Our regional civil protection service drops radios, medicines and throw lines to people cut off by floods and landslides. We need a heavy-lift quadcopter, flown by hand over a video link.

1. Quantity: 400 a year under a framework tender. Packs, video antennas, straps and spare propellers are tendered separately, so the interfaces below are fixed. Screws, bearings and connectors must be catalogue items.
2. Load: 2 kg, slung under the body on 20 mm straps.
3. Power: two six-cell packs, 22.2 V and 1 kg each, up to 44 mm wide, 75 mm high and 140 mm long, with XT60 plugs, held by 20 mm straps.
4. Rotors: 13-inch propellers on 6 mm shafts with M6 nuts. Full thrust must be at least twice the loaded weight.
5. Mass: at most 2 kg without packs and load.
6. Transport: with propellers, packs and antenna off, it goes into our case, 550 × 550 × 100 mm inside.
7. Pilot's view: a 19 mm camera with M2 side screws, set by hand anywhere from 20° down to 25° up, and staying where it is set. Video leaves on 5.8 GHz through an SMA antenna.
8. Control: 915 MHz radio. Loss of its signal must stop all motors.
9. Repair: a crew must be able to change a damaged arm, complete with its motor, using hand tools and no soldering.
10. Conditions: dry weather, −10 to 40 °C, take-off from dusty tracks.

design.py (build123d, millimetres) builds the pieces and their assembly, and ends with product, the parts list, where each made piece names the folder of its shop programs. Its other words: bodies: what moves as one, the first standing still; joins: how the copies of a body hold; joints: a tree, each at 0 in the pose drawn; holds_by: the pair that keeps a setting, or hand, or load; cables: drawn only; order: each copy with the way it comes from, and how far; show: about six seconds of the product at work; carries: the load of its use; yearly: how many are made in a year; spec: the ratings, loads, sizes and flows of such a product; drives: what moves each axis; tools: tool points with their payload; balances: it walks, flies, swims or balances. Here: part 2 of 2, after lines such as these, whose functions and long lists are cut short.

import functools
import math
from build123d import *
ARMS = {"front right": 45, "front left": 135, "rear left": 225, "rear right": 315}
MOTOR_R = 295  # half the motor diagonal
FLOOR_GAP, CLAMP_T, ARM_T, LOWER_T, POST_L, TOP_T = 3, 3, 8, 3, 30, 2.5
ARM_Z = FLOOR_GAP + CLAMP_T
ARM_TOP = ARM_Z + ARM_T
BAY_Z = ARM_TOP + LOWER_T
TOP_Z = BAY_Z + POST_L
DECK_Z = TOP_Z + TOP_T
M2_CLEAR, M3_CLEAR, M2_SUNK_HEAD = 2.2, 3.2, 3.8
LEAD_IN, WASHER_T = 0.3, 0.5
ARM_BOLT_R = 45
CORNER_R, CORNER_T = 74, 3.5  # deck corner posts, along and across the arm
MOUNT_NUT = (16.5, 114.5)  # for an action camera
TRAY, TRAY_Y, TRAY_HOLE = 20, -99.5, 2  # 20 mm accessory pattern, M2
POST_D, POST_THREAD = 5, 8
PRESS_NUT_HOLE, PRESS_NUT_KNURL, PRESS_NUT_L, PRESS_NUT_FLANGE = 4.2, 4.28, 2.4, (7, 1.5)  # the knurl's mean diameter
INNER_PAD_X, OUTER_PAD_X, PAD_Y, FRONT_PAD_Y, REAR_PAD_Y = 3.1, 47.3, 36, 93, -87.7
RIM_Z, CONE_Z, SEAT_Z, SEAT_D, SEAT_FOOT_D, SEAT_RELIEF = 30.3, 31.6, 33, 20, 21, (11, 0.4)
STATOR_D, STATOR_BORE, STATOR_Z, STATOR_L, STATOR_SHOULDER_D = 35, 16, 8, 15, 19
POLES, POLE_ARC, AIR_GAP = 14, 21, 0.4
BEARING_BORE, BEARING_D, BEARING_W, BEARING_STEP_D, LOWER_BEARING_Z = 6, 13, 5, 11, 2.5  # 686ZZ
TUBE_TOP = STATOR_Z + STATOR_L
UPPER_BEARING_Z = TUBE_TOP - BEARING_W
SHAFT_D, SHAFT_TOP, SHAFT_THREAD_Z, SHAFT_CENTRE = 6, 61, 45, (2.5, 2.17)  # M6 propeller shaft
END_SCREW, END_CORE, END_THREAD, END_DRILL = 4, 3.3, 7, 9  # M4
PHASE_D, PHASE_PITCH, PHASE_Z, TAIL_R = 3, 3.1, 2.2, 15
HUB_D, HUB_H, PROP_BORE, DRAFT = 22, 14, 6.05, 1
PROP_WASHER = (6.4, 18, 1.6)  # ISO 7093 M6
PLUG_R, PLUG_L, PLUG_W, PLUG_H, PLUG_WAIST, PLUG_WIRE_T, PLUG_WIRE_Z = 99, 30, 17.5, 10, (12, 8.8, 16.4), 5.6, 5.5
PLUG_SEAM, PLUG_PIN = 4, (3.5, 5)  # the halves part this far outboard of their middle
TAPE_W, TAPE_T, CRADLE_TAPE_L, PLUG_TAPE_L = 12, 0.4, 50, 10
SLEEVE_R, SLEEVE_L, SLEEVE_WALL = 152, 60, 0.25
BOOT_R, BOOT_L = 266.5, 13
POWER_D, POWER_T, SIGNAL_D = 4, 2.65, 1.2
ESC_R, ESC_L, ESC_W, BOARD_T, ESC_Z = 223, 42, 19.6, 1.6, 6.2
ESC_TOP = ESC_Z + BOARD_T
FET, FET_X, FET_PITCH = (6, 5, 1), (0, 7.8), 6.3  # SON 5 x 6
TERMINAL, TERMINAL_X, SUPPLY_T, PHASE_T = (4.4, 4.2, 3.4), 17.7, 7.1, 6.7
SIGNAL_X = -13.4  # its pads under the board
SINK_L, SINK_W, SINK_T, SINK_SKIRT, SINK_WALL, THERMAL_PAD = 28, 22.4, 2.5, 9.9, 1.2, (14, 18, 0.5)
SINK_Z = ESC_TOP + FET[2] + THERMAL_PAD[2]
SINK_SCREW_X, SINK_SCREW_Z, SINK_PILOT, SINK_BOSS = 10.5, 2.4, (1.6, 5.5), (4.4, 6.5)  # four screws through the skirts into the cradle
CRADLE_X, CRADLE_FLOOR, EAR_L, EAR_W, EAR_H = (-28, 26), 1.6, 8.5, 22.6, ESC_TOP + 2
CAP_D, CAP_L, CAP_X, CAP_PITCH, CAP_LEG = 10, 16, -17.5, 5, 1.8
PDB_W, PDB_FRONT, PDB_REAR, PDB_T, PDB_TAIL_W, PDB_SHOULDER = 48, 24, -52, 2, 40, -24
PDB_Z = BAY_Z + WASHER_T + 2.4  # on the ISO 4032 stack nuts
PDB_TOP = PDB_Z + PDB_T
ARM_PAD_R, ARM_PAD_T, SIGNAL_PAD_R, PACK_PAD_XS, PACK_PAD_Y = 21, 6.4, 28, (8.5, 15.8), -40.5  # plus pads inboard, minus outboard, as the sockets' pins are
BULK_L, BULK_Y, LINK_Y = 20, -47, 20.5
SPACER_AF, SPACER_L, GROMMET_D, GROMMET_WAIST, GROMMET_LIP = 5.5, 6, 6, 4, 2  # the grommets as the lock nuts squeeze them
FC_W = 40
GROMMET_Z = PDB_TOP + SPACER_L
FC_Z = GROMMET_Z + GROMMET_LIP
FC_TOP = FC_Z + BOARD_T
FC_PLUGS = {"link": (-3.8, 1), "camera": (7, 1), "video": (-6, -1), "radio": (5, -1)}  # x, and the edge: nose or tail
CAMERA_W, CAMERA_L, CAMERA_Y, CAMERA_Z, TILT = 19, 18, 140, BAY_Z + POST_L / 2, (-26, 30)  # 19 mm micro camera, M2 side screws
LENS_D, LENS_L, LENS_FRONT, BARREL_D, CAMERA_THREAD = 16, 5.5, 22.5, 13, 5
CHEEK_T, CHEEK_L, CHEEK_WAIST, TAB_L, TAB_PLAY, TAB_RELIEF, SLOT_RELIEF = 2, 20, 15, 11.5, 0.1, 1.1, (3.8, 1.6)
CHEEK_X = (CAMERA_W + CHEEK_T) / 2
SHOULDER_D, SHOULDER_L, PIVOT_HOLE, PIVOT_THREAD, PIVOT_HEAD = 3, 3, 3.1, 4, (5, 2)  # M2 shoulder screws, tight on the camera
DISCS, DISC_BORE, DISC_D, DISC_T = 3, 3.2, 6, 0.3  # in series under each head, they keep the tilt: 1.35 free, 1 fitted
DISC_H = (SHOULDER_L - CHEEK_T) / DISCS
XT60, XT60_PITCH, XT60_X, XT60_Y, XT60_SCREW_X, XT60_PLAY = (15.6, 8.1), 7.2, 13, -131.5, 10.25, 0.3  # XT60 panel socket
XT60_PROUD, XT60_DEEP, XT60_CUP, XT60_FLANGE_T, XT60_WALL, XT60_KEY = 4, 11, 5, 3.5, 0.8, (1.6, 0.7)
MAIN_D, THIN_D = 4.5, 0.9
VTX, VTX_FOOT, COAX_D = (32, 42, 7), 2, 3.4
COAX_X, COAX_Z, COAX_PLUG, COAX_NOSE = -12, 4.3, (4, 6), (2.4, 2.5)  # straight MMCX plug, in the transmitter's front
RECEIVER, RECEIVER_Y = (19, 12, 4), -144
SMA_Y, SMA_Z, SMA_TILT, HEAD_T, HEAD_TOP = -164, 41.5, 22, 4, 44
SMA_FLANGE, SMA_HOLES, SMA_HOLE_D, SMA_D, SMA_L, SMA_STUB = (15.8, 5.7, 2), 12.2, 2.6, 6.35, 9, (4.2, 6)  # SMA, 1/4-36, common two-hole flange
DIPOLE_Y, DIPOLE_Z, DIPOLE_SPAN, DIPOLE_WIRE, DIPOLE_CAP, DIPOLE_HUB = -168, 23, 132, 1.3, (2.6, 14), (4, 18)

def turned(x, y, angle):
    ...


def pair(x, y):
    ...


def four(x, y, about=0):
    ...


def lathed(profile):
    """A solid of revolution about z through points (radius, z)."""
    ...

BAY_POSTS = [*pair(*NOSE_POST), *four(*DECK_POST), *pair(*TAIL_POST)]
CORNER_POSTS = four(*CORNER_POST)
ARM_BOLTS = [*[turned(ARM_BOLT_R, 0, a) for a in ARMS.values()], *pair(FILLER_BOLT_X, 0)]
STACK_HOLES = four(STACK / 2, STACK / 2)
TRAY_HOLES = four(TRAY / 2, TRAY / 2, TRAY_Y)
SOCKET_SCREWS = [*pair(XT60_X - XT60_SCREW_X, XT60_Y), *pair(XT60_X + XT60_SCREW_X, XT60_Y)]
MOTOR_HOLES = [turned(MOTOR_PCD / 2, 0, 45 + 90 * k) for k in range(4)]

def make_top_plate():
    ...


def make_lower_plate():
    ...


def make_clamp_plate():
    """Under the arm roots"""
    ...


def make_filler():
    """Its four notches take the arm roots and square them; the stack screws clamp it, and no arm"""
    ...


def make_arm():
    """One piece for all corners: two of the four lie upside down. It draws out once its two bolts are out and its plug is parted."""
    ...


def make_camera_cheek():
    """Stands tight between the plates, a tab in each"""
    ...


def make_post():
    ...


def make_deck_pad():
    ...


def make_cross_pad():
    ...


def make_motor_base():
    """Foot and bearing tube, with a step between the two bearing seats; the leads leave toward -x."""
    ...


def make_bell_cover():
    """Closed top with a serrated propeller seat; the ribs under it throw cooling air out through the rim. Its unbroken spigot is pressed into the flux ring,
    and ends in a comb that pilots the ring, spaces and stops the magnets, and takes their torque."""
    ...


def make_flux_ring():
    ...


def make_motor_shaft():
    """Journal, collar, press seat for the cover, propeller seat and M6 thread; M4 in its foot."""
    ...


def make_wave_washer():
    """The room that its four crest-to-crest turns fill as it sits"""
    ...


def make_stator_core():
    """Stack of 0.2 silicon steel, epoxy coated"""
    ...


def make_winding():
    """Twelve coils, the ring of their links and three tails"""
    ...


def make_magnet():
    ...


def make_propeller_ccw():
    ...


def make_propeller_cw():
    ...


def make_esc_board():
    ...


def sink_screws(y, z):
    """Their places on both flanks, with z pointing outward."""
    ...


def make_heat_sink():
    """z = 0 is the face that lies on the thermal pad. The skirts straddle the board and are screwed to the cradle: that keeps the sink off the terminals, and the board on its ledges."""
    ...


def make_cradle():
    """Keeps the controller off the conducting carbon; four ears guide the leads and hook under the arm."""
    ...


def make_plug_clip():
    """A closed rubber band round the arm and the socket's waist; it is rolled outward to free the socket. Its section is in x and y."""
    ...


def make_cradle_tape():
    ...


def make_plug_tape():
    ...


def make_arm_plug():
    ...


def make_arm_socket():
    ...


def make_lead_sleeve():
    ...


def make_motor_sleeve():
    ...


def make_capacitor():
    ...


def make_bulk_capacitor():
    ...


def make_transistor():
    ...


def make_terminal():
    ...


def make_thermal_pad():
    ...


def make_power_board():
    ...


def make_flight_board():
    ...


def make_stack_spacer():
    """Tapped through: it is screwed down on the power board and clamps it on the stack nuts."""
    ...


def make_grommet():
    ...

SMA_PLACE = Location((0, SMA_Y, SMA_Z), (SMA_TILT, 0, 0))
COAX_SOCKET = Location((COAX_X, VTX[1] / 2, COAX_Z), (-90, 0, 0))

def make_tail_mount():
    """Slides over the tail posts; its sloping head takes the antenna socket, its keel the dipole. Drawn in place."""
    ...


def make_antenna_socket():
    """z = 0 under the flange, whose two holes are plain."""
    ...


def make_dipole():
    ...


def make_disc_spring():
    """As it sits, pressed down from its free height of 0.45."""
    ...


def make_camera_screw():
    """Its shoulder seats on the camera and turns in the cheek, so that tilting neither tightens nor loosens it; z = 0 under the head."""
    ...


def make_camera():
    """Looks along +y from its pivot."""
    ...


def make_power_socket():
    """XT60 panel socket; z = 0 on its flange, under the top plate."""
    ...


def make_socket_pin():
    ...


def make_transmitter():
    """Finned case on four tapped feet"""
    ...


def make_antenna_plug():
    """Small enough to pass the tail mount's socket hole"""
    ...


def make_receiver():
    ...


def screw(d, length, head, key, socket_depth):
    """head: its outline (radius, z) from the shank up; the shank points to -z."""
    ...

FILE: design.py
def cap_screw(d, length):
    head, key = {2: (3.8, 1.5), 3: (5.5, 2.5)}[d]
    return screw(d, length, [(d / 2, 0), (head / 2, 0), (head / 2, 0.9 * d), (head / 2 - 0.08 * d, d)], key, 0.55 * d)


def button_screw(d, length):
    dome = [(0.5, 0), (0.95, 0), (0.95, 0.08), (0.87, 0.23), (0.67, 0.43), (0.43, 0.55)]
    return screw(d, length, [(r * d, z * d) for r, z in dome], {3: 2, 4: 2.5}[d], d / 3)


def nut(across, high, d, flange=0.0, collar=0.0):
    with BuildPart() as body:
        with BuildSketch():
            RegularPolygon(across / 2, 6, major_radius=False)
        extrude(amount=high)
        add(lathed([(0, 0), (across / 2, 0), (0.6 * across, 0.07 * across), (0.6 * across, high - 0.07 * across), (across / 2, high), (0, high)]), mode=Mode.INTERSECT)
        if flange:
            add(lathed([(0, 0), (flange / 2, 0), (flange / 2, 1.1), (across / 2 - 0.5, 2.2), (0, 2.2)]))
        if collar:
            add(lathed([(0, high), (0.47 * across, high), (0.47 * across, high + 0.6 * collar), (0.4 * across, high + collar), (0, high + collar)]))
        Hole(d / 2)
    return body.part


def ring(bore, outside, high):
    return lathed([(bore / 2, 0), (outside / 2, 0), (outside / 2, high), (bore / 2, high)])


def make_press_nut():
    flange, high = PRESS_NUT_FLANGE
    return lathed([(1.5, -PRESS_NUT_L), (PRESS_NUT_KNURL / 2, -PRESS_NUT_L), (PRESS_NUT_KNURL / 2, 0), (flange / 2, 0), (flange / 2, high), (1.5, high)])


# ================================================================ places
def on_arms(r, t=0.0, h=0.0, turn=(0, 0, 0)):
    """The same place on each arm: r along it, t across, h above it."""
    return [Rot(0, 0, angle) * Location((r, t, ARM_TOP + h), turn) for angle in ARMS.values()]


def in_motors(z=0.0, turn=(0, 0, 0)):
    return on_arms(MOTOR_R, 0, z, turn)


def at(places, z, turn=(0, 0, 0)):
    return [Location((x, y, z), turn) for x, y in places]


UP, DOWN = [0, 0, 1], [0, 0, -1]
FROM_BELOW = (180, 0, 0)
HANDS = (1, -1, 1, -1)  # diagonal rotors turn alike
FET_PLACES = [(x, k * FET_PITCH) for k in (-1, 0, 1) for x in FET_X]
TERMINAL_PLACES = [(-TERMINAL_X, -SUPPLY_T), (-TERMINAL_X, SUPPLY_T), *[(TERMINAL_X, k * PHASE_T) for k in (-1, 0, 1)]]
PIVOTS = [Location((s * (CAMERA_W / 2 + CHEEK_T), CAMERA_Y, CAMERA_Z), (0, s * 90, 0)) for s in (1, -1)]
SOCKETS = [Location((XT60_X, XT60_Y, TOP_Z)), Location((-XT60_X, XT60_Y, TOP_Z), (0, 0, 180))]

if __name__ == "__main__":
    arm, post, cheek, deck_pad, cross_pad = make_arm(), make_post(), make_camera_cheek(), make_deck_pad(), make_cross_pad()
    base, cover, flux_ring, shaft, wave_washer = make_motor_base(), make_bell_cover(), make_flux_ring(), make_motor_shaft(), make_wave_washer()
    cradle_tape, plug_tape = make_cradle_tape(), make_plug_tape()
    core, winding, magnet, ccw, cw = make_stator_core(), make_winding(), make_magnet(), make_propeller_ccw(), make_propeller_cw()
    esc, sink, cradle, clip, plug, socket = make_esc_board(), make_heat_sink(), make_cradle(), make_plug_clip(), make_arm_plug(), make_arm_socket()
    fet, terminal, thermal_pad, can, sleeve, boot = make_transistor(), make_terminal(), make_thermal_pad(), make_capacitor(), make_lead_sleeve(), make_motor_sleeve()
    spacer, grommet, xt60, pin, press_nut = make_stack_spacer(), make_grommet(), make_power_socket(), make_socket_pin(), make_press_nut()
    inner_ring, outer_ring = ring(BEARING_BORE, 8.2, BEARING_W), ring(8.6, BEARING_D, BEARING_W)
    washer, prop_washer, disc_spring, camera_screw = ring(M3_CLEAR, 7, WASHER_T), ring(*PROP_WASHER), make_disc_spring(), make_camera_screw()
    m4x6, m3x8, m3x35 = button_screw(END_SCREW, 6), button_screw(3, 8), button_screw(3, 35)
    m3x12, m3x16, m3x20 = (cap_screw(3, length) for length in (12, 16, 20))
    m2x6, m2x8, sunk_m2 = cap_screw(2, 6), cap_screw(2, 8), screw(2, 6, [(1, 1 - M2_SUNK_HEAD / 2), (M2_SUNK_HEAD / 2, 0)], 1.3, 0.8)
    m2_nut, m3_nut, m3_lock_nut, prop_nut = nut(4, 1.6, 2), nut(5.5, 2.4, 3), nut(5.5, 2.4, 3, collar=1.6), nut(10, 6.8, SHAFT_D, flange=14.2, collar=2.3)
    arm_places = [Rot(0, 0, angle) * (Pos(0, 0, ARM_Z) if hand > 0 else Location((0, 0, ARM_TOP), FROM_BELOW)) for angle, hand in zip(ARMS.values(), HANDS)]
    assembly = Compound(children=[
        Location((0, 0, FLOOR_GAP)) * make_clamp_plate(),  # Clamp plate-1
        Location((0, 0, ARM_Z)) * make_filler(),  # Filler-1
        *[place * arm for place in arm_places],  # Arm
        Location((0, 0, ARM_TOP)) * make_lower_plate(),  # Lower plate-1
        Location((0, 0, TOP_Z)) * make_top_plate(),  # Top plate-1
        *[place * post for place in at(BAY_POSTS + CORNER_POSTS, BAY_Z)],  # Post
        *[place * press_nut for place in at(ARM_BOLTS, BAY_Z) + at(pair(*MOUNT_NUT), TOP_Z, FROM_BELOW)],  # Press nut
        *[place * m3x16 for place in at(ARM_BOLTS, FLOOR_GAP, FROM_BELOW)],  # Arm bolt
        *[place * m3x20 for place in at(CORNER_POSTS, FLOOR_GAP, FROM_BELOW)],  # Corner bolt
        *[place * m3x8 for place in at(BAY_POSTS, ARM_TOP, FROM_BELOW) + at(BAY_POSTS + CORNER_POSTS, DECK_Z)],  # Post screw
        *[Location((s * x, y, DECK_Z), (0, 0, 0 if s * way > 0 else 180)) * deck_pad for x, way in ((INNER_PAD_X, 1), (OUTER_PAD_X, -1)) for s in (1, -1) for y in (PAD_Y, -PAD_Y)],  # Deck pad
        *[Location((0, y, DECK_Z), (0, 0, turn)) * cross_pad for y, turn in ((FRONT_PAD_Y, -90), (REAR_PAD_Y, 90))],  # Cross pad
        *[place * base for place in in_motors()],  # Motor base
        *[place * core for place in in_motors()],  # Stator core
        *[place * winding for place in in_motors()],  # Winding
        *[place * outer_ring for place in in_motors(LOWER_BEARING_Z) + in_motors(UPPER_BEARING_Z)],  # Bearing outer ring
        *[place * inner_ring for place in in_motors(LOWER_BEARING_Z) + in_motors(UPPER_BEARING_Z)],  # Bearing inner ring
        *[place * wave_washer for place in in_motors(TUBE_TOP)],  # Wave washer
        *[place * shaft for place in in_motors()],  # Motor shaft
        *[place * cover for place in in_motors()],  # Bell cover
        *[place * flux_ring for place in in_motors()],  # Flux ring
        *[place * Rot(0, 0, 360 * k / POLES) * magnet for place in in_motors() for k in range(POLES)],  # Magnet
        *[place * m4x6 for place in in_motors(LOWER_BEARING_Z, FROM_BELOW)],  # Shaft screw
        *[place * Location((x, y, -ARM_T), FROM_BELOW) * m3x12 for place in in_motors() for x, y in MOTOR_HOLES],  # Motor screw
        *[place * ccw for place in in_motors(SEAT_Z)[0::2]],  # Propeller CCW
        *[place * cw for place in in_motors(SEAT_Z)[1::2]],  # Propeller CW
        *[place * prop_washer for place in in_motors(SEAT_Z + HUB_H)],  # Propeller washer
        *[place * prop_nut for place in in_motors(SEAT_Z + HUB_H + PROP_WASHER[2])],  # Propeller nut
        *[place * cradle_tape for place in on_arms(ESC_R + sum(CRADLE_X) / 2)],  # Cradle tape
        *[place * cradle for place in on_arms(ESC_R)],  # Cradle
        *[place * esc for place in on_arms(ESC_R, 0, ESC_Z)],  # ESC board
        *[place * Pos(x, y) * fet for place in on_arms(ESC_R, 0, ESC_TOP) for x, y in FET_PLACES],  # Transistor
        *[place * Pos(x, y) * terminal for place in on_arms(ESC_R, 0, ESC_TOP) for x, y in TERMINAL_PLACES],  # Solder terminal
        *[place * thermal_pad for place in on_arms(ESC_R + sum(FET_X) / 2, 0, ESC_TOP + FET[2])],  # Thermal pad
        *[place * sink for place in on_arms(ESC_R, 0, SINK_Z)],  # Heat sink
        *[place * flank * sunk_m2 for place in on_arms(ESC_R) for flank in sink_screws(SINK_W / 2, SINK_SCREW_Z)],  # Sink screw
        *[place * can for place in on_arms(ESC_R + CAP_X, 0, ESC_TOP)],  # Capacitor
        *[place * plug_tape for place in on_arms(PLUG_R + (PLUG_SEAM + PLUG_L / 2) / 2)],  # Plug tape
        *[place * plug for place in on_arms(PLUG_R + PLUG_SEAM, 0, TAPE_T)],  # Arm plug
        *[place * socket for place in on_arms(PLUG_R + PLUG_SEAM, 0, TAPE_T, (0, 0, 180))],  # Arm socket
        *[place * Location((-PLUG_WAIST[0] / 2, 0, 0), (90, 90, 0)) * clip for place in on_arms(PLUG_R)],  # Plug clip
        *[place * sleeve for place in on_arms(SLEEVE_R)],  # Lead sleeve
        *[place * boot for place in on_arms(BOOT_R)],  # Motor sleeve
        *[place * m3x35 for place in at(STACK_HOLES, FLOOR_GAP, FROM_BELOW)],  # Stack screw
        *[place * washer for place in at(STACK_HOLES, BAY_Z)],  # Stack washer
        *[place * m3_nut for place in at(STACK_HOLES, BAY_Z + WASHER_T)],  # Stack nut
        Location((0, 0, PDB_Z)) * make_power_board(),  # Power board-1
        Location((0, BULK_Y, PDB_TOP), (0, 0, 90)) * make_bulk_capacitor(),  # Bulk capacitor-1
        *[place * spacer for place in at(STACK_HOLES, PDB_TOP)],  # Stack spacer
        *[place * grommet for place in at(STACK_HOLES, GROMMET_Z)],  # Grommet
        Location((0, 0, FC_Z)) * make_flight_board(),  # Flight board-1
        *[place * m3_lock_nut for place in at(STACK_HOLES, FC_TOP + GROMMET_LIP)],  # Stack lock nut
        *[Location((x - CHEEK_T / 2, y, CAMERA_Z), (90, 90, 0)) * cheek for x, y in pair(CHEEK_X, CAMERA_Y)],  # Camera cheek
        Location((0, CAMERA_Y, CAMERA_Z)) * make_camera(),  # Camera-1
        *[place * Location((0, 0, (k + k % 2) * DISC_H), (180 * (k % 2), 0, 0)) * disc_spring for place in PIVOTS for k in range(DISCS)],  # Disc spring
        *[place * Pos(0, 0, DISCS * DISC_H) * camera_screw for place in PIVOTS],  # Camera screw
        Location((0, TRAY_Y, BAY_Z)) * make_transmitter(),  # Video transmitter-1
        *[place * m2x6 for place in at(TRAY_HOLES, ARM_TOP, FROM_BELOW)],  # Transmitter screw
        Location((0, RECEIVER_Y, BAY_Z)) * make_receiver(),  # Receiver-1
        Location() * make_tail_mount(),  # Tail mount-1
        SMA_PLACE * make_antenna_socket(),  # Antenna socket-1
        *[SMA_PLACE * place * m2x8 for place in at(pair(SMA_HOLES / 2, 0), -HEAD_T, FROM_BELOW)],  # Antenna screw
        *[SMA_PLACE * place * m2_nut for place in at(pair(SMA_HOLES / 2, 0), SMA_FLANGE[2], (0, 0, 30))],  # Antenna nut
        Location((0, TRAY_Y, BAY_Z)) * COAX_SOCKET * make_antenna_plug(),  # Antenna plug-1
        Location((0, DIPOLE_Y, DIPOLE_Z)) * make_dipole(),  # Dipole-1
        *[place * xt60 for place in SOCKETS],  # Power socket
        *[place * Pos(x, 0) * pin for place in SOCKETS for x in (-XT60_PITCH / 2, XT60_PITCH / 2)],  # Socket pin
        *[place * sunk_m2 for place in at(SOCKET_SCREWS, DECK_Z)],  # Socket screw
    ])


# ================================================================ wiring
def lead(d, finish, *points):
    """A cable on the frame through (point, direction) pairs."""
    return {"d": d, "finish": finish, "through": [["frame", list(point), list(way)] for point, way in points]}


def harness(finishes, *points):
    """Thin wires that run side by side from a 1 mm plug."""
    shifts = [k - (len(finishes) - 1) / 2 for k in range(len(finishes))]
    return [lead(THIN_D, finish, *[((x + shift, y, z), way) for (x, y, z), way in points]) for finish, shift in zip(finishes, shifts)]


def arm_leads(angle, hand):
    """Supply pair, signal pair and three phases of one arm; hand is the side of its corner post."""
    def via(r, t, h, dt=0.0, dh=0.0):
        return (*turned(r, t, angle), ARM_TOP + h), (*turned(1, dt, angle), dh)

    leads, pad, bed = [], PDB_TOP - ARM_TOP, SLEEVE_WALL + POWER_D / 2 + 0.2
    inner, outer, sleeve_in, sleeve_out = PLUG_R - PLUG_L / 2, PLUG_R + PLUG_L / 2, SLEEVE_R - SLEEVE_L / 2, SLEEVE_R + SLEEVE_L / 2
    for side, finish in ((-1, RED), (1, BLACK)):
        passing = CORNER_T + (POST_D + POWER_D) / 2 + 0.2 if side == hand else PLUG_WIRE_T
        leads.append(lead(POWER_D, finish, via(ARM_PAD_R - 2, side * ARM_PAD_T, pad + POWER_D / 2), via(ARM_BOLT_R - 8, side * ARM_PAD_T, pad + POWER_D / 2),
                          via(CORNER_R - 1, side * passing, PLUG_WIRE_Z), via(inner, side * PLUG_WIRE_T, PLUG_WIRE_Z, 2 * side * (PLUG_WIRE_T - passing) / (inner - CORNER_R + 1))))
        leads.append(lead(POWER_D, finish, via(outer, side * PLUG_WIRE_T, PLUG_WIRE_Z, -0.5 * side, -0.5), via(sleeve_in + 2, side * POWER_T, bed), via(sleeve_out, side * POWER_T, bed),
                          via(ESC_R - TERMINAL_X - TERMINAL[0] / 2, side * SUPPLY_T, ESC_TOP + POWER_D / 2, 0, 0.1)))
    leads.append(lead(SIGNAL_D, BLACK, via(SIGNAL_PAD_R, 0, pad + SIGNAL_D / 2), via(ARM_BOLT_R, 0, pad + SIGNAL_D / 2), via(CORNER_R, -hand * 0.5, PLUG_WIRE_Z), via(inner, 0, PLUG_WIRE_Z)))
    leads.append(lead(SIGNAL_D, BLACK, via(outer, 0, PLUG_WIRE_Z, 0, -0.4), via(sleeve_in, 0, bed), via(sleeve_out, 0, bed), via(ESC_R + CRADLE_X[0], 0, CRADLE_FLOOR + 1.2),
                      via(ESC_R - ESC_L / 2, 0, CRADLE_FLOOR + 2, 0, 0.2), via(ESC_R + SIGNAL_X, 0, ESC_Z - SIGNAL_D / 2, 0, 0.1)))
    for k in (-1, 0, 1):
        leads.append(lead(PHASE_D, BLACK, via(ESC_R + TERMINAL_X + TERMINAL[0] / 2, k * PHASE_T, ESC_TOP + PHASE_D / 2 + 0.2),
                          via(BOOT_R - BOOT_L / 2, k * PHASE_PITCH, PHASE_Z), via(MOTOR_R - TAIL_R - 0.4, k * PHASE_PITCH, PHASE_Z)))
    return leads


def body_leads():
    fore, aft = (0, 1, 0), (0, -1, 0)
    cup_z, pad_z, plug_z, edge = TOP_Z - XT60_DEEP - XT60_CUP / 2, PDB_TOP + MAIN_D / 2, FC_TOP + 1.2, FC_W / 2
    poles = zip((RED, BLACK), (XT60_X - XT60_PITCH / 2, XT60_X + XT60_PITCH / 2), PACK_PAD_XS)
    # Each pack lead dips and arches: with that slack the deck lifts 30 and tips up with its sockets on.
    leads = [lead(MAIN_D, finish, ((s * cup, XT60_Y + 2.2, cup_z), (0, 1, -0.4)), ((s * cup, TRAY_Y - 13, cup_z - 4), fore), ((s * pad, TRAY_Y + 18, TOP_Z - 3.5), fore),
                  ((s * pad, PACK_PAD_Y - 8, pad_z), fore), ((s * pad, PACK_PAD_Y + 5, pad_z), fore))
             for finish, cup, pad in poles for s in (1, -1)]
    link, camera, video, radio = (FC_PLUGS[name][0] for name in ("link", "camera", "video", "radio"))
    leads += harness([BLACK, RED, RED, *[WHITE] * 6, BLACK], ((link, edge, plug_z), fore), ((link / 2, edge + 14, (plug_z + PDB_TOP) / 2 + 0.6), DOWN), ((0, PDB_FRONT, PDB_TOP + 1.2), aft))
    for wire in harness([RED, BLACK, YELLOW], ((camera, edge, plug_z), fore), ((1, 45, CAMERA_Z + 4), fore), ((6, 95, CAMERA_Z - 6), fore), ((0, CAMERA_Y - CAMERA_L / 2, CAMERA_Z), fore)):
        wire["through"][-1][0] = "camera"
        leads.append(wire)
    leads += harness([RED, BLACK, YELLOW, WHITE], ((video, -edge, plug_z), aft), ((0, BULK_Y + 4, plug_z + 1), aft), ((0, BULK_Y - BULK_L, plug_z + 1), aft),
                     ((0, TRAY_Y + VTX[1] / 2, BAY_Z + VTX_FOOT + 2.5), (0, -1, -0.8)))
    leads += harness([RED, BLACK, WHITE, YELLOW], ((radio, -edge, plug_z + 1), aft), ((1, -60, TOP_Z - 6), aft), ((0, TRAY_Y - 8, TOP_Z - 10), (0, -1, -0.3)), ((0, XT60_Y + 4, cup_z - 5), (0, -1, -0.8)),
                     ((0, RECEIVER_Y + RECEIVER[1] / 2, BAY_Z + RECEIVER[2] / 2), (0, -1, -0.5)))
    leads.append(lead(SIGNAL_D, BLACK, ((0, RECEIVER_Y - RECEIVER[1] / 2, BAY_Z + RECEIVER[2] / 2), aft), ((0, DIPOLE_Y + 6, DIPOLE_Z), aft), ((0, DIPOLE_Y + DIPOLE_HUB[0] / 2, DIPOLE_Z), aft)))
    stub, way, z = (SMA_PLACE * Pos(0, 0, -SMA_STUB[1])).position, Plane(SMA_PLACE).z_dir, BAY_Z + COAX_Z
    leads.append(lead(COAX_D, BLACK, ((COAX_X, TRAY_Y + VTX[1] / 2 + COAX_PLUG[1], z), (-0.1, 1, 0)), ((-22.5, -62.6, z), (-1, 0, 0)), ((-37, -80, z), aft),
                      ((-35.5, -116, z), (0.2, -1, 0)), ((-27, -132, z + 1), (1, -0.7, 0)),
                      ((-8, -143, z + 2), (1, -1, 0.1)), (tuple(stub), tuple(way))))
    return leads


def copies(piece, first, last=0):
    return [f"{piece}-{n}" for n in range(first, (last or first) + 1)]


def each(piece, n, count):
    """The copies of a piece that belong to arm n."""
    return copies(piece, (n - 1) * count + 1, n * count)


def put(names, way=None, travel=40):
    return {"put": [names] if isinstance(names, str) else names, **({"from": list(way), "travel": travel} if way else {})}


def tapped(d, pitch, start, end):
    return {"male": False, "d": d, "pitch": pitch, "from": list(start), "to": list(end)}


def propeller_of(n):
    return f"Propeller {'CCW' if HANDS[n - 1] > 0 else 'CW'}-{(n + 1) // 2}"


def arm_joins(n):
    board, base, shaft, flux = f"ESC board-{n}", f"Motor base-{n}", f"Motor shaft-{n}", f"Flux ring-{n}"
    return [[f"Stator core-{n}", base, "glue"], [shaft, f"Bell cover-{n}", "press"], [flux, f"Bell cover-{n}", "press"],
            [f"Shaft screw-{n}", shaft, "glue"], *[[bolt, base, "glue"] for bolt in each("Motor screw", n, 4)],  # thread locker that a key undoes
            *[[f"Bearing outer ring-{k}", base, "press"] for k in (n, n + 4)],
            *[[magnet, seat, "glue"] for magnet in each("Magnet", n, POLES) for seat in (flux, f"Bell cover-{n}")],
            *[[part, board, "solder"] for part in [*each("Transistor", n, 6), *each("Solder terminal", n, 5), f"Capacitor-{n}"]],
            *[[f"Thermal pad-{n}", fet, "glue"] for fet in each("Transistor", n, 6)], [f"Heat sink-{n}", f"Thermal pad-{n}", "glue"],
            [f"Capacitor-{n}", f"Cradle-{n}", "glue"],
            *[[f"Cradle tape-{n}", f"{piece}-{n}", "glue"] for piece in ("Arm", "Cradle")], *[[f"Plug tape-{n}", f"{piece}-{n}", "glue"] for piece in ("Arm", "Arm plug")],
            [f"Cradle-{n}", f"Arm-{n}", "snap"]]


def arm_steps(n):
    bearing = lambda k: [f"Bearing outer ring-{k}", f"Bearing inner ring-{k}"]
    left = (*turned(0, 1, list(ARMS.values())[n - 1]), 0)
    screws = each("Sink screw", n, 4)
    return [
        # The finished bell is spun on a balancer and brought to G6.3 (0.6 g mm) with epoxy putty in the ring's lip under the magnets
        {"group": f"bell {n}", "steps": [put(f"Bell cover-{n}"), put(f"Motor shaft-{n}", DOWN), put(f"Flux ring-{n}", DOWN), put(each("Magnet", n, POLES), DOWN)]},
        {"group": f"motor {n}", "steps": [put(f"Motor base-{n}"), put(bearing(n), DOWN), put(bearing(n + 4), UP), put([f"Stator core-{n}", f"Winding-{n}"], UP),
                                          put(f"Wave washer-{n}", UP), put(f"@bell {n}", UP), put(f"Shaft screw-{n}", DOWN)]},
        put(f"@motor {n}", UP), put(each("Motor screw", n, 4), DOWN),
        # The arm plug's supply and signal leads are soldered to the bare board on the bench, before the heat sink and the cradle close round it.
        {"group": f"board {n}", "steps": [put(f"ESC board-{n}"), put(each("Transistor", n, 6), UP), put(each("Solder terminal", n, 5), UP), put(f"Capacitor-{n}", UP)]},
        {"group": f"controller {n}", "steps": [put(f"Cradle-{n}"), put(f"@board {n}", UP), put(f"Thermal pad-{n}", UP), put(f"Heat sink-{n}", UP),
                                               put(screws[:2], left), put(screws[2:], [-v for v in left])]},
        put([f"Cradle tape-{n}", f"Plug tape-{n}"], UP), put(f"@controller {n}", UP),
        put([f"Lead sleeve-{n}", f"Motor sleeve-{n}"], UP),  # slid over the leads before these are soldered
        put([f"Arm socket-{n}", f"Arm plug-{n}"], UP),
        {"put": [f"Plug clip-{n}"], "in_place": "threaded"}]  # slid onto the arm's root beforehand, and now stretched over the socket


RED, BLACK, WHITE, YELLOW = "#d8202a rubber", "black rubber", "white rubber", "#e0c020 rubber"
CARBON = "phenolic laminate"  # the sections are sized for, and the sheet to order is, T300 twill carbon-epoxy of 55 GPa
CARBON_SHEET = "T300 twill carbon-epoxy"
TWILL, ANODISED, BLACK_PAINT, BLACK_STEEL = "#424546 plastic", "#111216 anodised", "#111216 paint", "blackened steel"
NUMBERED = list(enumerate(ARMS, 1))
# 400 rpm/V gives 0.024 N m/A: 22 A rated, 40 A peak; 7,500 rpm on six cells, where a propeller takes 0.8 N m and lifts 33 N. Hover, loaded: 4,800 rpm, 15 A.
RATED, PEAK, TOP_SPEED, THRUST = 0.5, 0.95, 7500 * 6, 33
PACKS_KG, PAYLOAD_KG = 2, 2


def made(folder, material, finish, **more):
    return {"folder": folder, "material": material, "finish": finish, **more}


def bought(name, finish, material, grams, **more):
    return {"bought": name, "finish": finish, "material": material, "grams": grams, **more}


STATOR = "wound stator 3515, 12 slots, 400 rpm/V, 22 V 900 W"
ARM_CONNECTOR = "keyed power plug pair, 2 poles 60 A and 2 signal poles"
PANEL_SOCKET = "XT60 panel socket, 60 A"  # its threads are moulded-in brass
TAPE = f"double-sided acrylic foam tape {TAPE_W} x {TAPE_T}"

product = {
    "name": "13-inch carbon quadcopter",
    "yearly": 400,
    "balances": True,  # it flies; at rest it stands on the heads of its arm bolts

    "pieces": {
        "Top plate": made("top_plate", CARBON, TWILL),
        "Lower plate": made("lower_plate", CARBON, "#2a2c2d plastic"),
        "Clamp plate": made("clamp_plate", CARBON, "#2a2c2d plastic"),
        "Filler": made("filler", CARBON, "#2a2c2d plastic"),
        "Arm": made("arm", CARBON, "#2a2c2d plastic"),
        "Camera cheek": made("camera_cheek", CARBON, TWILL),
        "Post": made("post", "aluminium 6061-T6", ANODISED),
        "Deck pad": made("deck_pad", "rubber EPDM", "#2b2c2e rubber"),
        "Cross pad": made("cross_pad", "rubber EPDM", "#2b2c2e rubber"),
        "Motor base": made("motor_base", "aluminium 7075-T6", ANODISED),
        "Bell cover": made("bell_cover", "aluminium 7075-T6", ANODISED),
        "Flux ring": made("flux_ring", "mild steel S235", BLACK_PAINT),
        "Motor shaft": made("motor_shaft", "stainless steel 420", "stainless steel", threads=[{**tapped(SHAFT_D, 1, (0, 0, SHAFT_THREAD_Z), (0, 0, SHAFT_TOP)), "male": True}]),
        "Propeller CCW": made("propeller_ccw", "PA6-GF30", "#2e2f33 plastic"),
        "Propeller CW": made("propeller_cw", "PA6-GF30", "#2e2f33 plastic"),
        "Cradle": made("cradle", "PA12", "black plastic"),
        "ESC board": made("esc_board", "FR4", "black plastic"),
        "Heat sink": made("heat_sink", "aluminium 6063-T6", ANODISED),
        "Plug clip": made("plug_clip", "rubber EPDM", "#4d5254 rubber"),
        "Power board": made("power_board", "FR4", "black plastic"),
        "Flight board": made("flight_board", "FR4", "black plastic"),
        "Tail mount": made("tail_mount", "PA12", "#161618 plastic"),
        "Stator core": bought(STATOR, "#5d7f3a paint", "electrical steel M270-35A", 54),
        "Winding": bought(STATOR, "copper", "copper", 32),
        "Magnet": bought("arc magnet N52SH, 7 x 15 x 1.3", "nickel", "neodymium", 1),
        "Bearing inner ring": {"bought": "BEARING 686"},
        "Bearing outer ring": {"bought": "BEARING 686"},
        "Wave washer": bought("crest-to-crest wave washer 6.1 x 8 x 0.2, 4 turns of 2.5 waves, 2.2 high free, 15 N at 1.2", "steel", "spring steel", 0.13),
        "Shaft screw": {"bought": "ISO7380 M4x6"},
        "Motor screw": {"bought": "ISO4762 M3x12", "finish": BLACK_STEEL},
        "Propeller washer": bought("ISO 7093 M6 large washer", BLACK_STEEL, "steel", 2.8),
        "Propeller nut": bought("DIN 6926 M6 flanged lock nut", BLACK_STEEL, "steel", 3.5, threads=[tapped(SHAFT_D, 1, (0, 0, 0), (0, 0, 6.8))]),  # 2.5 N m: 14 MPa on the hub
        "Press nut": bought("knurled press nut M3 for laminate", "zinc steel", "steel", 0.5, threads=[tapped(3, 0.5, (0, 0, PRESS_NUT_FLANGE[1]), (0, 0, -PRESS_NUT_L))]),
        "Arm bolt": {"bought": "ISO4762 M3x16", "finish": BLACK_STEEL},
        "Corner bolt": {"bought": "ISO4762 M3x20", "finish": BLACK_STEEL},
        "Post screw": {"bought": "ISO7380 M3x8", "finish": BLACK_STEEL},
        "Transistor": bought("MOSFET CSD18540Q5B, 60 V 100 A", "black plastic", "epoxy", 0.1),
        "Solder terminal": bought("tinned copper solder terminal, 60 A", "tin", "copper", 0.4),  # with its mound of solder
        "Thermal pad": bought("adhesive thermal pad 14 x 18 x 0.5", "#8f9aa5 rubber", "acrylic", 0.4),
        "Sink screw": bought("countersunk thread-forming screw for plastics 2 x 6, head 3.8", BLACK_STEEL, "steel", 0.2, threads=[{**tapped(2, -0.9, (0, 0, -1), (0, 0, -6)), "male": True}]),
        "Capacitor": bought("polymer capacitor 470 uF 35 V, 10 x 16, 10 mohm, 5.8 A at 125 C", "#dcdcde paint", "aluminium", 2),
        "Bulk capacitor": bought("electrolytic capacitor 680 uF 35 V, 10 x 20", "#dcdcde paint", "aluminium", 2.6),
        "Arm plug": bought(ARM_CONNECTOR, "#6d7377 plastic", "PA6", 4),
        "Arm socket": bought(ARM_CONNECTOR, "#6d7377 plastic", "PA6", 4),
        "Cradle tape": bought(f"{TAPE}, cut {CRADLE_TAPE_L} long", "#3a3c3e rubber", "foam", 0.2),
        "Plug tape": bought(f"{TAPE}, cut {PLUG_TAPE_L} long", "#3a3c3e rubber", "foam", 0.1),
        "Lead sleeve": bought("clear heat-shrink sleeve 10 x 60", "clear", "PVC", 0.5),
        "Motor sleeve": bought("heat-shrink sleeve 10 x 13", "#202124 rubber", "PVC", 0.1),
        "Stack screw": {"bought": "ISO7380 M3x35", "finish": BLACK_STEEL},  # threaded to the head
        "Stack washer": {"bought": "ISO7089 M3"},
        "Stack nut": {"bought": "ISO4032 M3"},
        "Stack spacer": bought("nylon hex standoff M3 x 6, tapped through", "black plastic", "PA6", 0.2, threads=[tapped(3, 0.5, (0, 0, 0), (0, 0, SPACER_L))]),
        "Grommet": bought("damping grommet M3 for a 4 mm hole", "#b5282c rubber", "silicone", 0.1),
        "Stack lock nut": {"bought": "ISO10511 M3"},
        "Camera": bought("FPV camera 19 mm, 5 V 1 W", "#1b1b1f plastic", "ABS", 9,
                         threads=[tapped(2, 0.4, (s * CAMERA_W / 2, 0, 0), (s * (CAMERA_W / 2 - CAMERA_THREAD), 0, 0)) for s in (1, -1)]),
        "Disc spring": bought("disc spring 3.2 x 6 x 0.3, 0.45 high, 120 N", BLACK_STEEL, "spring steel", 0.03),
        "Camera screw": bought("shoulder screw 3 x 3, M2", BLACK_STEEL, "steel", 0.5, threads=[{**tapped(2, 0.4, (0, 0, -SHOULDER_L), (0, 0, -SHOULDER_L - PIVOT_THREAD)), "male": True}]),
        "Video transmitter": bought("video transmitter 5.8 GHz, 12 V 7 W", ANODISED, "aluminium", 22, threads=[tapped(2, 0.4, (x, y, 0), (x, y, 4.5)) for x, y in four(TRAY / 2, TRAY / 2)]),
        "Transmitter screw": {"bought": "ISO4762 M2x6", "finish": BLACK_STEEL},
        "Receiver": bought("radio receiver 915 MHz, 5 V 0.5 W", "#55575b plastic", "PVC", 1.5),
        "Antenna socket": bought("SMA two-hole flange socket, holes 12.2 apart, on its coaxial lead", "gold", "brass", 3),
        "Antenna plug": bought("straight MMCX plug, 4 across", "gold", "brass", 0.5),
        "Antenna screw": {"bought": "ISO4762 M2x8", "finish": BLACK_STEEL},
        "Antenna nut": bought("ISO 4032 M2 nut", "zinc steel", "steel", 0.1, threads=[tapped(2, 0.4, (0, 0, 0), (0, 0, 1.6))]),
        "Dipole": bought("T dipole antenna 915 MHz", "black plastic", "PVC", 3),
        "Power socket": bought(PANEL_SOCKET, "#e09a12 plastic", "PA6", 2.5, threads=[tapped(2, 0.4, (x, y, 0), (x, y, -XT60_FLANGE_T)) for x, y in pair(XT60_SCREW_X, 0)]),
        "Socket pin": bought(PANEL_SOCKET, "gold", "brass", 1.2),
        "Socket screw": bought("countersunk socket screw M2x6, head 3.8", BLACK_STEEL, "steel", 0.2, threads=[{**tapped(2, 0.4, (0, 0, -1), (0, 0, -6)), "male": True}]),
    },
    "bodies": {
        "frame": ["Clamp plate-1"],
        **{f"{name} rotor": [*[f"{piece}-{n}" for piece in ("Bell cover", "Motor shaft", "Flux ring", "Shaft screw", "Propeller washer", "Propeller nut", "Wave washer", "Bearing inner ring")],
                             f"Bearing inner ring-{n + 4}", propeller_of(n), *each("Magnet", n, POLES)] for n, name in NUMBERED},
        "camera": ["Camera-1", *copies("Camera screw", 1, 2), *copies("Disc spring", 1, 2 * DISCS)],
    },
    "joins": [
        *[join for n, _ in NUMBERED for join in arm_joins(n)],
        *[[nut_copy, "Lower plate-1", "press"] for nut_copy in copies("Press nut", 1, 6)],
        *[[nut_copy, "Top plate-1", "press"] for nut_copy in copies("Press nut", 7, 8)],
        *[[pad, "Top plate-1", "glue"] for pad in copies("Deck pad", 1, 8) + copies("Cross pad", 1, 2)],
        ["Bulk capacitor-1", "Power board-1", "solder"],  # its can is also bedded in silicone
        ["Receiver-1", "Lower plate-1", "glue"],  # foam tape
        ["Dipole-1", "Tail mount-1", "snap"],
        *[["Tail mount-1", post, "press"] for post in copies("Post", 7, 8)],
        ["Antenna plug-1", "Video transmitter-1", "press"],
        # The frame's, camera's, transmitter's and sockets' screws also go in with thread locker that a key undoes
    ],
    "joints": [
        *[{"name": name, "type": "hinge", "on": "frame", "moves": f"{name} rotor", "at": [*turned(MOTOR_R, 0, ARMS[name]), ARM_TOP + STATOR_Z], "axis": [0, 0, HANDS[n - 1]]}
          for n, name in NUMBERED],
        {"name": "camera tilt", "type": "hinge", "on": "frame", "moves": "camera", "at": [0, CAMERA_Y, CAMERA_Z], "axis": [1, 0, 0], "range": list(TILT),
         "holds_by": ["Disc spring-1", "Camera cheek-1"]},
    ],
    "drives": [{"joint": name, "by": [f"Stator core-{n}", f"Flux ring-{n}"], "rated": RATED, "peak": PEAK, "speed": TOP_SPEED, "brake": False} for n, name in NUMBERED],
    "tools": [{"on": "Clamp plate-1", "at": [0, 0, FLOOR_GAP], "payload_kg": PAYLOAD_KG}],  # it hangs by straps from the lower plate's rail slots
    "carries": [{"on": copies("Deck pad", 1, 8), "newtons": 10 * PACKS_KG}],
    # Rails. 22.2 V, 88 A rated and 160 A peak: the pilot's two six-cell packs, strapped on the deck, plug into the two XT60 sockets in parallel; four 12 AWG leads
    #   take it to the power board. 12 V 1 A and 5 V 1 A: its two step-down converters, behind a 3 A fuse. 4.6 V 0.4 A: on the flight board, by a diode from
    #   5 V or from USB, for the receiver and the 3.3 V 0.3 A regulator; USB alone runs these and leaves drives, camera and transmitter dead.
    #   The sockets bear 120 A continuously and the peak for seconds. The motors' feed has no fuse: all of it passes the power board's shunts, one for each pack.
    #   Their monitors tell the flight board the voltage and each pack's current, on a two-wire bus; if one pack's current drops to nothing in flight, it caps the draw at 60 A.
    #   Each controller limits its own current by a shunt (25 mV/A).
    # Motors, 40 A peak each: the ESC board on the same arm (six 100 A transistors), by three 16 AWG phases; fed by a 14 AWG pair through the 60 A arm plug,
    #   commanded by a twisted signal and ground pair, drawn as one lead
    #   No encoder or brake: the controller senses the idle phase and brakes by shorting the winding.
    # Flight board (gyroscope, accelerometer, barometer, on-screen display, buzzer): the flat link cable, with rails, the monitors' two-wire bus and four motor signals.
    # Camera: 5 V, ground, video, on a 3-pole JST SH. Transmitter: 12 V, ground, video with the display, control, on a 4-pole JST SH; coaxial lead to the SMA socket, for the pilot's antenna.
    # Receiver: 4.6 V, ground, serial pair, on a latching JST GH that fits no other socket; coaxial lead to the dipole.
    # Stop: the radio's arming switch, or loss of its signal, cuts all four drives; pulling both pack plugs isolates.
    "cables": [*[cable for angle, hand in zip(ARMS.values(), HANDS) for cable in arm_leads(angle, hand)], *body_leads()],
    "order": [
        put("Clamp plate-1"), put("Filler-1", UP), put(copies("Arm", 1, 4), UP),
        {"group": "floor", "steps": [put("Lower plate-1"), put(copies("Press nut", 1, 6), UP), put(copies("Post", 1, 8), UP), put(copies("Post screw", 1, 8), DOWN),
                                     put("Video transmitter-1", UP), put(copies("Transmitter screw", 1, 4), DOWN), put("Receiver-1", UP)]},
        put("@floor", UP), put(copies("Arm bolt", 1, 6), DOWN), put(copies("Post", 9, 12), UP), put(copies("Corner bolt", 1, 4), DOWN),
        put(copies("Stack screw", 1, 4), DOWN), put(copies("Stack washer", 1, 4), UP), put(copies("Stack nut", 1, 4), UP),
        # The pack and arm leads are soldered to the power board on the bench, on a hot plate; the capacitor follows them, and the loom goes in whole.
        {"group": "loom", "steps": [put("Power board-1"), put("Bulk capacitor-1", UP)]},
        put("@loom", UP), put(copies("Stack spacer", 1, 4), UP),
        *[step for n, _ in NUMBERED for step in arm_steps(n)],
        {"group": "flight controller", "steps": [put("Flight board-1"), put(copies("Grommet", 1, 4), UP, 10)]},
        put("@flight controller", UP), put(copies("Stack lock nut", 1, 4), UP),
        {"group": "nose", "steps": [put("Camera-1"), put("Camera cheek-1", (1, 0, 0)), put("Camera cheek-2", (-1, 0, 0)),
                                    *[put(copy, (s, 0, 0)) for n, s in ((1, 1), (2, -1)) for copy in (*each("Disc spring", n, DISCS), f"Camera screw-{n}")]]},
        put("@nose", UP),
        {"group": "tail", "steps": [put("Tail mount-1"), put("Antenna socket-1", Plane(SMA_PLACE).z_dir), put(copies("Antenna screw", 1, 2), -Plane(SMA_PLACE).z_dir),
                                    put(copies("Antenna nut", 1, 2), Plane(SMA_PLACE).z_dir), put("Dipole-1", (0, -1, 0))]},
        put("@tail", UP), put("Antenna plug-1", (0, 1, 0), 8),
        {"group": "deck", "steps": [put("Top plate-1"), put(copies("Press nut", 7, 8), DOWN), *[put([f"Power socket-{n}", *each("Socket pin", n, 2)], DOWN) for n in (1, 2)],
                                    put(copies("Socket screw", 1, 4), UP)]},
        put("@deck", UP), put(copies("Post screw", 9, 20), UP), put(copies("Deck pad", 1, 8) + copies("Cross pad", 1, 2), UP),
        put([propeller_of(n) for n, _ in NUMBERED], UP), put(copies("Propeller washer", 1, 4), UP), put(copies("Propeller nut", 1, 4), UP),
    ],
    "show": [
        {"move": {"camera tilt": TILT[1]}, "seconds": 1},
        {"move": {name: 240 for name in ARMS}, "seconds": 1},
        {"move": {name: 2880 for name in ARMS}, "seconds": 3.5, "steady": True},
        {"move": {"camera tilt": 0, **{name: 3240 for name in ARMS}}, "seconds": 1},
    ],
    "spec": {"grams": 1600,
             "volts": 22.2,
             "loads": [{"on": "Motor shaft-1", "newtons": THRUST, "way": UP}, {"joint": "front right", "newton_metres": PEAK}]},  # all four arms are alike
}
